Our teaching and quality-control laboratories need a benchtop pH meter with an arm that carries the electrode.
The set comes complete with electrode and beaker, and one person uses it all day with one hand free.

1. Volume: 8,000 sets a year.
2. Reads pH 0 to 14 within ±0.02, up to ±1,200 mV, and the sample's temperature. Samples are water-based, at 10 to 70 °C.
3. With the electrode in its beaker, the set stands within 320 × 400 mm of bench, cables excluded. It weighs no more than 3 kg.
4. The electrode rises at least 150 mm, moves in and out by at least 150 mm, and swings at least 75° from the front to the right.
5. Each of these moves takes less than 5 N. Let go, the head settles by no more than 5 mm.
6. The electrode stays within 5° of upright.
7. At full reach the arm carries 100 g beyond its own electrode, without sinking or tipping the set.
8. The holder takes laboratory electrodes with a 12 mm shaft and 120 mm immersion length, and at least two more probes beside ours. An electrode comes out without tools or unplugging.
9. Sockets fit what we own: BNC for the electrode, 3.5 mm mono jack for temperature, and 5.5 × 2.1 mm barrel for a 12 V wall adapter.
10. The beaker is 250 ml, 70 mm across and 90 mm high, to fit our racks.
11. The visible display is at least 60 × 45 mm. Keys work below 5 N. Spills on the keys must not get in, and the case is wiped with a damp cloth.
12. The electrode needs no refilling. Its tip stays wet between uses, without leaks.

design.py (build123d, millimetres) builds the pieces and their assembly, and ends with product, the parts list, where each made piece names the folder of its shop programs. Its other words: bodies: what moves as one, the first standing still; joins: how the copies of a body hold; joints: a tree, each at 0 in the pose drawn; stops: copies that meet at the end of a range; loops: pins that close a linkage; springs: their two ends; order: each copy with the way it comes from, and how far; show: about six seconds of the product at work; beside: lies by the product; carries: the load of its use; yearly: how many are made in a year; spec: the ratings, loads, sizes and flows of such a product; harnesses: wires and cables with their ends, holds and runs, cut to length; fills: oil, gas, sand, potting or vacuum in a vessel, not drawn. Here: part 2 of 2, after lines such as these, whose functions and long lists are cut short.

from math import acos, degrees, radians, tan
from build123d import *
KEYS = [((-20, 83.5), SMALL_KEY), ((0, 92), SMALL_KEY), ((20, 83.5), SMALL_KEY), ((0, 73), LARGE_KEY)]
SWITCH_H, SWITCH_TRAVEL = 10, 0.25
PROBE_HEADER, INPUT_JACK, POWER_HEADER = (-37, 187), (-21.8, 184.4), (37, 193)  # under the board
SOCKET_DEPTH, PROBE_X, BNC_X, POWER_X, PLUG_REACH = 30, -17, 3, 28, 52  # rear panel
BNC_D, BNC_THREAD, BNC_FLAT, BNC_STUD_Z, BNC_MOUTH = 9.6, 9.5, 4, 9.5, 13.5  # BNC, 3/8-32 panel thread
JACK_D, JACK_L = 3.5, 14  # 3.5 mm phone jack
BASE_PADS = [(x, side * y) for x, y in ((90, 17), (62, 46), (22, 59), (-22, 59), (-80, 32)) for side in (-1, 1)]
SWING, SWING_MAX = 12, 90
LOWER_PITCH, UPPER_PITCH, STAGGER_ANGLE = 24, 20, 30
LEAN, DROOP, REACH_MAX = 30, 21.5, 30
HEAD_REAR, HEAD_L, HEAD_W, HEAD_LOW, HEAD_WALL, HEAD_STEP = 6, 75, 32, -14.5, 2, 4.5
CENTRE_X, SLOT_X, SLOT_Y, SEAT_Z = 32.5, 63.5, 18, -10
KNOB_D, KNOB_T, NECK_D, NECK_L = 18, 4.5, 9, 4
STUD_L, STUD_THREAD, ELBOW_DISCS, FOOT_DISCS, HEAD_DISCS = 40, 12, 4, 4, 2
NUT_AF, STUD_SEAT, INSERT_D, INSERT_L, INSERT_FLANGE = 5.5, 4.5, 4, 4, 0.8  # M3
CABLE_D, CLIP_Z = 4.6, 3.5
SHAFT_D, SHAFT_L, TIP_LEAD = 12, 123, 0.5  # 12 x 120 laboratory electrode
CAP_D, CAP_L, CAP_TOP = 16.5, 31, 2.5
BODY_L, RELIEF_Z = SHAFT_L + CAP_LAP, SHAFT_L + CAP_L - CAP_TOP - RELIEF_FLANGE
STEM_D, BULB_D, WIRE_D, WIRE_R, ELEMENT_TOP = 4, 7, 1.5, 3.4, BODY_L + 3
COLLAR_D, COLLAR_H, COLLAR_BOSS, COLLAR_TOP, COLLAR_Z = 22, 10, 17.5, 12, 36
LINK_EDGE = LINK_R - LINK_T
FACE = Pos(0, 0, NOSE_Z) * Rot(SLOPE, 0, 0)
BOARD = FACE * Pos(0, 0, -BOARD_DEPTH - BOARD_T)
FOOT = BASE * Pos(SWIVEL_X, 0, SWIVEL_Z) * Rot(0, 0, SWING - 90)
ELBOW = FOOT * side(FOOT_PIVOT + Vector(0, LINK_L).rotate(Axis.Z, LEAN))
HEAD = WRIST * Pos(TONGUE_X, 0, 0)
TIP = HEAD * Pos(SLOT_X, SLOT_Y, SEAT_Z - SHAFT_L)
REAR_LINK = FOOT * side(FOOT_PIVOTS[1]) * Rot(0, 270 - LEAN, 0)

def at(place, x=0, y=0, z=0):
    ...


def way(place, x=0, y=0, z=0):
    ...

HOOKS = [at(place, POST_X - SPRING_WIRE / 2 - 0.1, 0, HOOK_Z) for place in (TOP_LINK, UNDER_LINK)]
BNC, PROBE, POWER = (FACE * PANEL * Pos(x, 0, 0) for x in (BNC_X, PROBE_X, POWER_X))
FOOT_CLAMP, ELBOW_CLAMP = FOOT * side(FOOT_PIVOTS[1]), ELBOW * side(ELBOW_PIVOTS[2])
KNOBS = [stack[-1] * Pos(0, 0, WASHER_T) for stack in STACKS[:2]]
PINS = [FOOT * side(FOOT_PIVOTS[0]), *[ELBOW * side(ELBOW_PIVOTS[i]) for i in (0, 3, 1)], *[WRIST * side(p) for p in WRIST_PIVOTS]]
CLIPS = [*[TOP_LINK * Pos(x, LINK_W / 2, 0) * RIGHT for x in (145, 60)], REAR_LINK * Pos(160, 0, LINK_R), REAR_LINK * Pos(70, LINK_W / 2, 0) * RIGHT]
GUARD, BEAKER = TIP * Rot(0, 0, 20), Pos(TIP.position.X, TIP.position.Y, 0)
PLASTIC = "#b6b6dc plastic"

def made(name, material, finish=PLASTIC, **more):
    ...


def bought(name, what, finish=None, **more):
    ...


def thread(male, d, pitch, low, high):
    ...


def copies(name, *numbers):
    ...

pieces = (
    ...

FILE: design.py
    made("Base cover", "ABS") | made("Base weight", "mild steel S235", "zinc steel")
    | made("Upper shell", "ABS") | made("Lower shell", "ABS") | made("Overlay", "PET", "black plastic", flexible=True) | made("Pane", "PC", "clear")
    | made("Main board", "FR4", "green plastic") | made("Shield", "steel DC01", "tin") | made("Strip guide", "rubber EPDM", "black rubber")
    | made("Swivel foot", "PBT-GF30") | made("Link", "PBT-GF30") | made("Elbow", "ABS") | made("Wrist", "ABS") | made("Holder head", "ABS") | made("Knob", "PA6-GF30")
    | made("Upper spring", "spring steel", "zinc steel")
    | made("Electrode body", "PSU") | made("Electrode cap", "ABS") | made("Strain relief", "TPE") | made("Bung", "silicone", "white rubber")
    | made("Collar", "PP") | made("Collar liner", "LDPE", "white plastic") | made("Storage bottle", "LDPE", "white plastic") | made("Beaker", "borosilicate glass 3.3", "clear")
    | bought("Base pad", "FOOT 10x1.5") | bought("Case foot", "FOOT 10x1.5")
    | bought("Base screw", "TAPPING 2.9x6.5") | bought("Short screw", "TAPPING 2.9x8") | bought("Long screw", "TAPPING 2.9x9.5")
    | bought("Wide washer", "large washer 3.2 x 9 x 0.8, ISO 7093", "zinc steel", material="steel")
    | bought("Swivel washer", "fender washer 3.2 x 20 x 1.25", "zinc steel", material="steel")
    # disc springs stand in series and are drawn flat, at their loaded height
    | bought("Swivel disc spring", "disc spring 16 x 8.2 x 0.4, DIN 2093 C, 0.9 high, 150 N", "zinc steel", material="spring steel")
    | bought("Disc spring", "disc spring 8 x 3.2 x 0.5, 0.7 high, set to 250 N", "zinc steel", material="spring steel")
    | bought("Friction washer", "self-adhesive vulcanised fibre washer 3.2 x 7 x 0.5", "grey plastic", material="fibre")
    | {name: {"bought": "hexagon bolt DIN 931 M3 x 40, part threaded", "finish": "zinc steel", "material": "steel", "threads": thread(True, 3, 0.5, STUD_THREAD - STUD_L, -STUD_L)}
       for name in ("Friction screw", "Knob stud")}
    | bought("Lock nut", "ISO10511 M3") | bought("Knob washer", "ISO7089 M3")
    | bought("Knob insert", "flanged knurled heat-set insert M3 x 4, flange 8", "stainless steel", material="stainless steel", threads=thread(False, 3, 0.5, INSERT_FLANGE - INSERT_L, INSERT_FLANGE))
    | bought("Pivot pin", "knurled pin 3 h8 x 30, knurl 3.25 x 3 at one end", "stainless steel", material="stainless steel")
    | bought("Cable clip", "self-adhesive cable clip for 4.6 mm", PLASTIC, material="PA6")
    | bought("Display", "segment LCD glass 78 x 62, 4 x 32 segments, 5 V", "#e2e2e2 plastic", material="glass", grams=32)
    | bought("Contact strip", "sponge-backed elastomer zebra connector 78 x 2.4 x 7", "grey rubber", material="silicone")
    | bought("Switch", "tactile dome switch 6 x 6 x 10, 1 N", "black plastic", grams=0.3) | bought("Switch plunger", "tactile dome switch 6 x 6 x 10, 1 N", "black plastic", grams=0.1)
    | bought("BNC socket", "BNC bulkhead socket, PTFE insulated", "nickel", material="brass", grams=8, threads=thread(True, BNC_THREAD, 0.794, 0, -9))
    | bought("BNC nut", "panel nut 3/8-32", "nickel", material="brass", threads=thread(False, BNC_THREAD, 0.794, 0, 2.4))
    | bought("BNC plug", "BNC cable plug with boot", PLASTIC, grams=8) | bought("BNC sleeve", "BNC cable plug with boot", "nickel", grams=5)
    | bought("Probe socket", "3.5 mm mono panel jack socket", "nickel", grams=3, threads=thread(True, 6, 0.5, 0, -7))
    | bought("Probe socket nut", "panel nut M6 x 0.5", "nickel", material="brass", threads=thread(False, 6, 0.5, 0, 2))
    | bought("Probe plug", "3.5 mm mono jack plug with boot", PLASTIC, grams=4)
    | bought("Power socket", "JACK 5.5x2.1") | bought("Power socket nut", "ISO4035 M8x1")  # takes a bought 12 V wall adapter
    | bought("Glass half cell", "pH glass bulb on stem, filled, with Ag/AgCl wire", "clear", material="glass", grams=3)
    | bought("Junction", "porous ceramic rod 1.5 x 12", "white plastic", material="ceramic", grams=0.05)
    | bought("Reference element", "Ag/AgCl reference element 1.5 x 100", "silver", material="silver", grams=0.6)
    | bought("Thermistor", "NTC thermistor 30k in a glass sheath 1.5 x 130", "clear", material="glass", grams=0.5)
    | bought("Collar ring", "ORING 11.5x2", material="rubber EPDM")
)

X, Z, DOWNWARD = (1, 0, 0), (0, 0, 1), (0, 0, -1)
FORWARD, ACROSS, NORMAL, REARWARD = way(FOOT, x=1), way(FOOT, y=1), way(FACE, z=1), way(BNC, z=1)
ELEMENTS = ["Glass half cell-1", "Junction-1", "Reference element-1", "Thermistor-1"]
# a section folds until its links meet, so many degrees from square
UPPER_FOLD, LOWER_FOLD = (round(degrees(acos(-2 * LINK_EDGE / pitch)), 1) for pitch in (UPPER_PITCH, LOWER_PITCH))
LIFT_MAX, REACH_MIN, CLEAR = DROOP + UPPER_FOLD, LEAN + STAGGER_ANGLE - LOWER_FOLD, {"lift": 40}
LIFT_MIN = -1.2  # the guard lands on the beaker's floor; with no electrode the links fold on to DROOP - UPPER_FOLD
ELECTRODE_LIFT = SHAFT_L - SEAT_Z + HEAD_LOW - COLLAR_Z - COLLAR_TOP


def hinge(name, on, moves, place, axis=ACROSS, **more):
    return {"name": name, "type": "hinge", "on": on, "moves": moves, "at": place.position, "axis": axis, **more}


def slide(name, on, moves, place, axis, travel, back=0, **more):
    return {"name": name, "type": "slide", "on": on, "moves": moves, "at": place.position, "axis": axis, "range": [-back, travel], **more}


def stop(joint, value, *between):
    return {"joint": joint, "at": value, "between": between}


def put(names, way=None, travel=30):
    return {"put": [names] if isinstance(names, str) else names, **({"from": way, "travel": travel} if way else {})}


FOOT_STACK = ["Wide washer-5", *copies("Disc spring", 1, 2, 3, 4), "Knob washer-1"]
HEAD_STACK = ["Wide washer-6", *copies("Disc spring", 5, 6), "Knob washer-2"]
ELBOW_STACK = ["Wide washer-7", *copies("Disc spring", 7, 8, 9, 10), "Lock nut-1"]
PADS = copies("Base pad", *range(1, len(BASE_PADS) + 1))
bodies = {
    "frame": ["Base cover-1"],
    "foot": ["Swivel foot-1", "Pivot pin-1", "Long screw-5", "Swivel washer-1", "Swivel disc spring-2", "Knob insert-1", *FOOT_STACK],
    "rear link": ["Link-1", *copies("Friction washer", 1, 2), *copies("Cable clip", 3, 4)], "front link": ["Link-2"],
    "top link": ["Link-3", *copies("Friction washer", 3, 4), "Upper spring-1", *copies("Cable clip", 1, 2)], "under link": ["Link-4"],
    "elbow": ["Elbow-1", *copies("Pivot pin", 2, 3, 4), "Friction screw-1", "Wide washer-8", *ELBOW_STACK],
    "wrist": ["Wrist-1", *copies("Friction washer", 5, 6), *copies("Pivot pin", 5, 6)],
    "head": ["Holder head-1", "Knob insert-2", *HEAD_STACK],
    "foot knob": ["Knob-1", "Knob stud-1"], "head knob": ["Knob-2", "Knob stud-2"],
    "electrode": ["Electrode body-1", "Electrode cap-1", "Strain relief-1", *copies("Bung", 1, 2), *ELEMENTS], "collar": ["Collar-1", "Collar liner-1", "Collar ring-1"],
    "BNC plug": ["BNC plug-1"], "BNC sleeve": ["BNC sleeve-1"], "probe plug": ["Probe plug-1"], "beaker": ["Beaker-1"],
    **{f"key {n}": [f"Switch plunger-{n}"] for n in (1, 2, 3, 4)},
}
joins = [
    ["Base weight-2", "Base weight-1", "glue"],  # the screws clamp only the upper plate
    *[[name, "Base weight-2", "glue"] for name in PADS],
    *[[name, "Lower shell-1", "glue"] for name in copies("Case foot", 1, 2, 3, 4)],
    *[[name, "Base cover-1", "rests"] for name in copies("Case foot", 3, 4)],
    ["Overlay-1", "Upper shell-1", "glue"], ["Pane-1", "Overlay-1", "glue"], *[[name, "Display-1", "glue"] for name in copies("Strip guide", 1, 2)],
    *[[name, "Main board-1", "solder"] for name in ["Shield-1", *copies("Switch", 1, 2, 3, 4)]],
    *[[f"Pivot pin-{n}", host, "press"] for n, host in enumerate(["Swivel foot-1", *["Elbow-1"] * 3, *["Wrist-1"] * 2], 1)],
    *[[f"Knob-{n}", f"Knob stud-{n}", "overmould"] for n in (1, 2)],
    ["Knob insert-1", "Swivel foot-1", "press"], ["Knob insert-2", "Holder head-1", "press"],  # pressed in hot, so that the knurl melts its way
    *[[f"Cable clip-{n}", host, "glue"] for n, host in enumerate(copies("Link", 3, 3, 1, 1), 1)],
    *[[f"Friction washer-{n}", host, "glue"] for n, host in enumerate([*copies("Link", 1, 1, 3, 3), *["Wrist-1"] * 2], 1)],
    ["Electrode cap-1", "Electrode body-1", "glue"], ["Strain relief-1", "Electrode cap-1", "press"], ["Collar liner-1", "Collar-1", "snap"],
    *[[name, "Electrode body-1", "press"] for name in copies("Bung", 1, 2)], ["Collar ring-1", "Collar-1", "press"],
    *[[name, f"Bung-{n}", "press"] for name, bungs in zip(ELEMENTS, ((1, 2), (1,), (2,), (1, 2))) for n in bungs],
]
joints = [
    # disc springs give each setting a steady drag, about 2 N at the head; the knobs set it for reach and tilt
    hinge("swivel", "frame", "foot", FOOT, Z, range=[-SWING, SWING_MAX - SWING], after=CLEAR, holds_by=["Swivel foot-1", "Base cover-1"]),
    hinge("reach", "foot", "rear link", FOOT_CLAMP, range=[REACH_MIN, LEAN + REACH_MAX], after=CLEAR, holds_by=["Friction washer-2", "Swivel foot-1"]),
    hinge("front link", "foot", "front link", PINS[0]),
    hinge("elbow", "rear link", "elbow", PINS[2]),
    hinge("lift", "elbow", "top link", ELBOW_CLAMP, -ACROSS, range=[LIFT_MIN, LIFT_MAX], holds_by=["Friction washer-4", "Elbow-1"]),
    hinge("under link", "elbow", "under link", PINS[3]),
    hinge("wrist", "top link", "wrist", PINS[5]),
    hinge("tilt", "wrist", "head", HEAD, range=[-21, 21], after=CLEAR, holds_by=["Friction washer-6", "Holder head-1"]),
    *[{**hinge(name, on, name, place, range=[0, 3420]), "type": "screw", "pitch": 0.5, "comes_out": True}
      for name, on, place in zip(("foot knob", "head knob"), ("foot", "head"), KNOBS)],
    slide("electrode", "head", "electrode", TIP, Z, ELECTRODE_LIFT, lifts_off=True, holds_by="hand"),
    slide("collar", "electrode", "collar", TIP, DOWNWARD, COLLAR_Z + COLLAR_TOP + 1, ELECTRODE_LIFT, after=CLEAR, comes_out=True, holds_by=["Collar ring-1", "Electrode body-1"]),
    slide("BNC plug", "frame", "BNC plug", BNC, REARWARD, 8.7, after={"BNC lock": 90}, comes_out=True, holds_by=["BNC plug-1", "BNC socket-1"]),
    hinge("BNC lock", "BNC plug", "BNC sleeve", BNC, REARWARD, range=[0, 90]),
    slide("probe plug", "frame", "probe plug", PROBE, REARWARD, JACK_L + 2, comes_out=True, holds_by=["Probe plug-1", "Probe socket-1"]),
    slide("beaker", "frame", "beaker", BEAKER, X, 100, after={"lift": 50}, loose=True),
    *[slide(f"key {n}", "frame", f"key {n}", FACE * Pos(x, y, 0), -NORMAL, SWITCH_TRAVEL) for n, ((x, y), _) in enumerate(KEYS, 1)],
]
stops = [
    stop("swivel", -SWING, "Swivel foot-1", "Base cover-1"), stop("swivel", SWING_MAX - SWING, "Swivel foot-1", "Base cover-1"),
    stop("reach", REACH_MIN, "Link-1", "Link-2"), stop("reach", LEAN + REACH_MAX, "Link-2", "Swivel foot-1"),
    stop("lift", LIFT_MIN, "Electrode body-1", "Beaker-1"), stop("lift", LIFT_MAX, "Link-3", "Link-4"),
    stop("tilt", -21, "Holder head-1", "Wrist-1"), stop("tilt", 21, "Holder head-1", "Wrist-1"),
    stop("foot knob", 0, "Knob-1", "Knob washer-1"), stop("head knob", 0, "Knob-2", "Knob washer-2"),
    stop("electrode", 0, "Electrode cap-1", "Holder head-1"), stop("electrode", ELECTRODE_LIFT, "Collar-1", "Holder head-1"),
    stop("collar", -ELECTRODE_LIFT, "Collar-1", "Holder head-1"),
    stop("BNC plug", 0, "BNC plug-1", "BNC socket-1"), stop("probe plug", 0, "Probe plug-1", "Probe socket-1"),
    stop("BNC lock", 0, "BNC sleeve-1", "BNC socket-1"), stop("BNC lock", 90, "BNC sleeve-1", "BNC socket-1"),
    *[stop(f"key {n}", SWITCH_TRAVEL, f"Switch plunger-{n}", f"Switch-{n}") for n in (1, 2, 3, 4)],
]


def lined(group, host, first):
    """The friction washers are stuck on over a centring pin before the piece goes into its fork."""
    return {"group": group, "steps": [put(host), put(f"Friction washer-{first}", -ACROSS), put(f"Friction washer-{first + 1}", ACROSS)]}


order = [
    put("Base cover-1"), {"group": "weight", "steps": [put("Base weight-1"), put("Base weight-2", DOWNWARD)]}, put("@weight", DOWNWARD),
    put(copies("Wide washer", 1, 2, 3, 4), DOWNWARD), put(copies("Base screw", 1, 2, 3, 4), DOWNWARD), put(PADS, DOWNWARD),
    {"group": "arm", "steps": [
        put("Swivel foot-1"), lined("rear link", "Link-1", 1), put("@rear link", Z), put("Link-2", Z), put("Pivot pin-1", ACROSS, 40),
        put("Knob insert-1", -ACROSS), *[put(name, ACROSS) for name in FOOT_STACK],
        {"group": "foot knob", "steps": [put("Knob stud-1"), put("Knob-1", ACROSS, 15)]}, put("@foot knob", ACROSS, 45),
        put("Elbow-1", Z, 40), put(copies("Pivot pin", 2, 3), ACROSS, 40),
        put("Link-4", FORWARD), put("Pivot pin-4", ACROSS, 40), lined("top link", "Link-3", 3), put("@top link", FORWARD),
        put("Wide washer-8", -ACROSS), put("Friction screw-1", -ACROSS, 45), *[put(name, ACROSS) for name in ELBOW_STACK],
        lined("wrist", "Wrist-1", 5), put("@wrist", FORWARD), put(copies("Pivot pin", 5, 6), ACROSS, 40), put("Upper spring-1", ACROSS),
        put("Holder head-1", FORWARD), put("Knob insert-2", -ACROSS), *[put(name, ACROSS) for name in HEAD_STACK],
        {"group": "head knob", "steps": [put("Knob stud-2"), put("Knob-2", ACROSS, 15)]}, put("@head knob", ACROSS, 45),
        put(copies("Cable clip", 1, 2, 4), ACROSS), put("Cable clip-3", way(REAR_LINK, z=1))]},
    put("@arm", Z), *[put(name, DOWNWARD) for name in [*copies("Swivel disc spring", 1, 2), "Swivel washer-1", "Long screw-5"]],
    {"group": "meter", "steps": [
        put("Upper shell-1"), put("Pane-1", NORMAL), put("Overlay-1", NORMAL),
        put("Display-1", -NORMAL), put(copies("Strip guide", 1, 2), -NORMAL), put(copies("Contact strip", 1, 2), -NORMAL),
        {"group": "board", "steps": [put("Main board-1"), *[put([f"Switch-{n}", f"Switch plunger-{n}"], NORMAL) for n in (1, 2, 3, 4)], put("Shield-1", NORMAL)]},
        put("@board", -NORMAL), put(copies("Short screw", *range(1, 7)), -NORMAL),
        {"group": "underside", "steps": [
            put("Lower shell-1"), *[step for name in ("BNC", "Probe", "Power") for step in (
                put(f"{name} socket-1", REARWARD), put("BNC nut-1" if name == "BNC" else f"{name} socket nut-1", -REARWARD, 20))]]},
        put("@underside", -NORMAL, 45), put(copies("Long screw", 1, 2, 3, 4), -NORMAL), put(copies("Case foot", 1, 2, 3, 4), DOWNWARD)]},
    {"put": ["@meter"], "path": [[0, 0, 5], [-150, 0, 0]]},
    {"group": "electrode", "steps": [
        put("Electrode body-1"),
        {"group": "tip", "steps": [put("Bung-1"), put("Glass half cell-1", DOWNWARD, 140), put("Junction-1", Z), put("Thermistor-1", Z, 30)]},
        # the upper bung goes over ends that stand out of the tube; the gel goes in by a needle through its last hole, which the reference then closes
        put("@tip", DOWNWARD, 145), put("Bung-2", Z), put("Reference element-1", Z, 110),
        # cap and relief wait on the cable while it is soldered in the open; then the joints are potted and the cap comes down
        {"group": "cap", "steps": [put("Electrode cap-1"), put("Strain relief-1", DOWNWARD, 60)]}, put("@cap", Z),
        {"group": "collar", "steps": [put("Collar-1"), put("Collar ring-1", DOWNWARD), put("Collar liner-1", DOWNWARD)]}, put("@collar", DOWNWARD, 55)]},
    {"put": ["@electrode"], "path": [[0, 0, 25], ACROSS * 30]},
    put("Beaker-1", DOWNWARD, 90),
    put("Storage bottle-1", (0, 1, 0)), put("Probe plug-1", REARWARD),
    {"put": ["BNC plug-1", "BNC sleeve-1"], "turn": {"at": BNC.position, "axis": REARWARD, "angle": 90}, "from": REARWARD, "travel": 20},
]


def socket_lead(name, reference, socket, place, depth, header, length, pins):
    """A lead inside the case, from a rear socket to the board, long enough to close the case."""
    return {"name": name, "after": "@board",
            "ends": {"board": {"board": "Main board-1", "ref": reference, "keyed": "colour and label"},
                     "socket": {"on": socket, "by": "solder", "at": at(place, z=-depth), "out": -REARWARD, "pins": {n: at(place, x, y, -depth) for n, (x, y) in zip("12", pins)}}},
            "runs": [["board", length, at(BOARD, header[0], header[1] - 12, -30), at(place, y=12, z=-depth - 34), "socket"]]}


def pair(nets, colours, amps):
    return [[net, f"board.{n}", f"socket.{n}", f"AWG26 {colour}", amps] for n, net, colour in zip((1, 2), nets, colours)]


def clip_hold(n):
    return {"by": f"Cable clip-{n}", "at": at(CLIPS[n - 1], z=CLIP_Z), "along": way(CLIPS[n - 1], x=1), "after": "@electrode"}


def element_end(name, x, *pins):
    return {"on": name, "by": "solder", "at": at(GUARD, x, 0, ELEMENT_TOP), "out": Z, "pins": {n: at(GUARD, x, y, ELEMENT_TOP) for n, y in zip("12", pins)}}


# REFERENCE is the coax's screen
CORES = [("GLASS", "cell", "1", "white"), ("REFERENCE", "reference", "1", "blue"), ("NTC", "ntc", "1", "yellow"), ("GND", "ntc", "2", "black")]
CABLE_BOW = [(-4, 0, 190), (-16, -1, 196), (-32, -1, 191), (-46, -2, 177), (-60, -2, 163), (-78, -3, 155), (-98, -3, 158)]  # with slack to lift the electrode
SPLIT, SPLIT_WAY = Vector(58, 280, 18), Vector(-0.8, 0.48, 0.36)  # the jacket ends here; coax and pair go on uncut, under adhesive-lined shrink tube
harnesses = [
    {**socket_lead("Power lead", "J1", "Power socket-1", POWER, 13, POWER_HEADER, 95, ((-2, 0), (2, 0))), "wires": pair(("VIN", "GND"), ("red", "black"), 0.05)},
    {**socket_lead("Thermistor lead", "J2", "Probe socket-1", PROBE, 18, PROBE_HEADER, 100, ((-2, 0), (2, 0))), "wires": pair(("NTC", "GND"), ("yellow", "black"), 0.001)},
    {**socket_lead("Input lead", "J3", "BNC socket-1", BNC, 14, INPUT_JACK, 105, ((0, 0), (0, 3.8))),
     "cables": [{"kind": "PTFE coax", "d": 1.8, "from": "board", "to": "socket", "cores": [["GLASS", "1", "1", "white", 0], ["REFERENCE", "2", "2", "bare", 0]]}]},
    {"name": "Electrode cable", "after": "Reference element-1",
     "ends": {"cell": element_end("Glass half cell-1", 0, 0), "reference": element_end("Reference element-1", WIRE_R, 0), "ntc": element_end("Thermistor-1", -WIRE_R, -0.4, 0.4),
              "strip": {"by": "strip", "at": at(TIP, z=RELIEF_Z - 1), "along": Z, "body": "electrode"},
              "split": {"by": "strip", "at": SPLIT, "along": SPLIT_WAY},
              "bnc": {"on": "BNC socket-1", "drawn": "BNC plug-1", "by": "BNC", "at": at(BNC, z=PLUG_REACH), "out": REARWARD, "after": "BNC plug-1"},
              "jack": {"on": "Probe socket-1", "drawn": "Probe plug-1", "by": "jack", "at": at(PROBE, z=PLUG_REACH), "out": REARWARD, "after": "Probe plug-1"}},
     "holds": {"relief": {"by": "Strain relief-1", "at": at(TIP, z=RELIEF_Z + 22), "along": Z, "after": "@cap"}, **{f"clip{n}": clip_hold(n) for n in (1, 2, 3, 4)},
               **{name: {"at": SPLIT + SPLIT_WAY * s, "along": SPLIT_WAY} for name, s in (("sleeve", -15), ("fork", 15))}},
     "runs": [["cell", 10, "strip"], ["reference", 11, "strip"], ["ntc", 11, "strip"],
              ["strip", 23, "relief", 195, *[at(TIP, *point) for point in CABLE_BOW], "clip1", 86, "clip2", 172, at(ELBOW, 2, 14, 44), at(ELBOW, -38, 5, 26), "clip3",
               96, at(REAR_LINK, 115, 13, 7), "clip4", 225, at(FOOT, -38, 28, 38), (100, 198, 10), (96, 245, 5), "sleeve"],
              {"via": ["sleeve", 15, "split", 15, "fork"], "cover": "white shrink"},
              ["fork", 85, at(BNC, 12, 2, PLUG_REACH + 18), "bnc"], ["fork", 95, at(PROBE, 14, 10, PLUG_REACH + 16), "jack"]],
     "wires": [[net, f"{end}.{pin}", f"strip.{n}", f"AWG30 PTFE {colour}", 0.001] for n, (net, end, pin, colour) in enumerate(CORES, 1)],
     "cables": [{"kind": "white low-noise flexible coax with 2x0.08 cores", "d": CABLE_D, "from": "strip", "to": "split",
                 "cores": [[net, str(n), str(n), colour, 0.001] for n, (net, _, _, colour) in enumerate(CORES, 1)]},
                *[{"kind": kind, "d": 3, "from": "split", "to": plug, "cores": [[CORES[n - 1][0], str(n), pin, CORES[n - 1][3], 0.001] for pin, n in zip("12", cores)]}
                  for kind, plug, cores in (("white low-noise coax", "bnc", (1, 2)), ("white 2x0.08 flexible cable", "jack", (3, 4)))]]},
]


def act(name, joint, grip, place, hold, by, *curve, source="worked"):
    return {"act": name, "joint": joint, "from": curve[0][0], "to": curve[-1][0], "grip": grip, "at": place, "hold": hold, "by": by, "curve": curve, "source": source}


HEAD_GRIP, USUAL = at(HEAD, CENTRE_X + 8, 0, HEAD_LOW / 2), "usual for such plugs"
LIFT_DRAG = ["Upper spring-1", "Disc spring-7", ["Friction washer-4", "Elbow-1"]]
acts = [
    {"act": "screw cap off the storage bottle", "mate": "GL18 neck", "from": 0, "to": 840, "grip": "Collar-1", "at": at(TIP, COLLAR_D / 2, 0, COLLAR_Z + COLLAR_H / 2),
     "hold": "Storage bottle-1", "by": ["the bottle's rim on the liner"], "curve": [(0, 200), (20, 15), (840, 5)], "source": "usual for such caps"},
    act("seat electrode", "electrode", "Electrode cap-1", at(TIP, z=SHAFT_L + CAP_L - 5), "Holder head-1", [["Electrode cap-1", "Holder head-1"], "cable"], (25, -0.2), (5, -0.2), (0, 0.5)),
    act("push BNC plug on", "BNC plug", "BNC plug-1", at(BNC, z=30), "Upper shell-1", ["contact fingers of the bought plug"], (8.7, 0), (7, 8), (1, 8), (0, 12), source=USUAL),
    act("lock BNC plug", "BNC lock", "BNC sleeve-1", at(BNC, x=7, z=16), "Upper shell-1", ["spring of the bought bayonet"], (90, 20), (15, 100), (5, 30), (0, 120), source=USUAL),
    act("plug in temperature lead", "probe plug", "Probe plug-1", at(PROBE, z=20), "Upper shell-1", ["contact spring of the bought socket"], (JACK_L + 2, 0), (12, 3), (3, 8), (1, 2), (0, 10), source=USUAL),
    act("tighten knob", "foot knob", "Knob-1", at(KNOBS[0], KNOB_D / 2, 0, NECK_L + KNOB_T / 2), "Base cover-1", ["Disc spring-4", ["Knob-1", "Knob washer-1"]], (180, 60), (90, 105), (0, 150)),
    act("raise head", "lift", "Holder head-1", HEAD_GRIP, "Base cover-1", LIFT_DRAG, (0, 2.1), (3, 1.9), (50, 2.4)),
    act("pull arm out", "reach", "Holder head-1", HEAD_GRIP, "Base cover-1", ["Disc spring-1", ["Friction washer-2", "Swivel foot-1"]], (0, 3.3), (3, 3.1), (45, 1.6)),
    act("swing arm", "swivel", "Holder head-1", HEAD_GRIP, "Base cover-1", ["Swivel disc spring-1", ["Swivel foot-1", "Base cover-1"]], (0, 2.5), (3, 2.2), (45, 2.2)),
    act("tilt head", "tilt", "Holder head-1", at(HEAD, HEAD_L - 5, 12, HEAD_LOW / 2), "Wrist-1", ["Disc spring-5", ["Friction washer-6", "Holder head-1"]], (0, 6), (-15, 5.8)),
    act("lower head", "lift", "Holder head-1", HEAD_GRIP, "Base cover-1", LIFT_DRAG, (50, 2.2), (47, 2), (0, 2.2)),
    act("key press", "key 4", "Switch plunger-4", at(FACE, *KEYS[3][0]), "Upper shell-1", ["dome of the bought switch", "embossed film over it"],
        (0, 0.9), (0.15, 2.5), (0.2, 2.1), (SWITCH_TRAVEL, 3.5)),
]
spec = {
    "size": [280, 350, 230], "grams": 2500, "volts": 12, "watts": 0.4, "range_c": [5, 80],
    "mates": [["Electrode body-1", "electrode 12"], ["Holder head-1", "electrode 12 hole"], ["Collar-1", "GL18 cap"], ["Storage bottle-1", "GL18 neck"]],
    "wetted": ["Beaker-1", "Electrode body-1", "Glass half cell-1", "Junction-1", "Thermistor-1", "Bung-1", "Collar-1", "Collar liner-1", "Collar ring-1", "Storage bottle-1"], "meets": ["water"],
    "acts": acts,
}

product = {
    "name": "Benchtop pH meter with electrode arm", "yearly": 8000, "pieces": pieces, "bodies": bodies, "joins": joins, "joints": joints, "stops": stops,
    "loops": [{"between": ["front link", "elbow"], "at": PINS[1].position, "axis": ACROSS}, {"between": ["under link", "wrist"], "at": PINS[4].position, "axis": ACROSS}],
    "springs": [{"copy": "Upper spring-1", "from": ["top link", HOOKS[0]], "to": ["under link", HOOKS[1]]}],
    "beside": ["Beaker-1", "Storage bottle-1"], "order": order, "harnesses": harnesses, "spec": spec,
    "carries": [{"on": ["Holder head-1"], "newtons": 1}],
    "fills": [{"in": "Beaker-1", "of": "water", "litres": 0.19}, {"in": "Electrode body-1", "of": "KCl gel", "litres": 0.005},
              {"in": "Electrode cap-1", "of": "potting", "litres": 0.001}],
    "show": [{"move": {"lift": 50}, "seconds": 1.5}, {"move": {"reach": 30, "swivel": 25}, "seconds": 1}, {"move": {"reach": 0, "swivel": 0}, "seconds": 1},
             {"move": {"lift": 0}, "seconds": 1.5}, {"move": {"key 4": SWITCH_TRAVEL}, "seconds": 0.4}, {"move": {"key 4": 0}, "seconds": 0.4}],
}
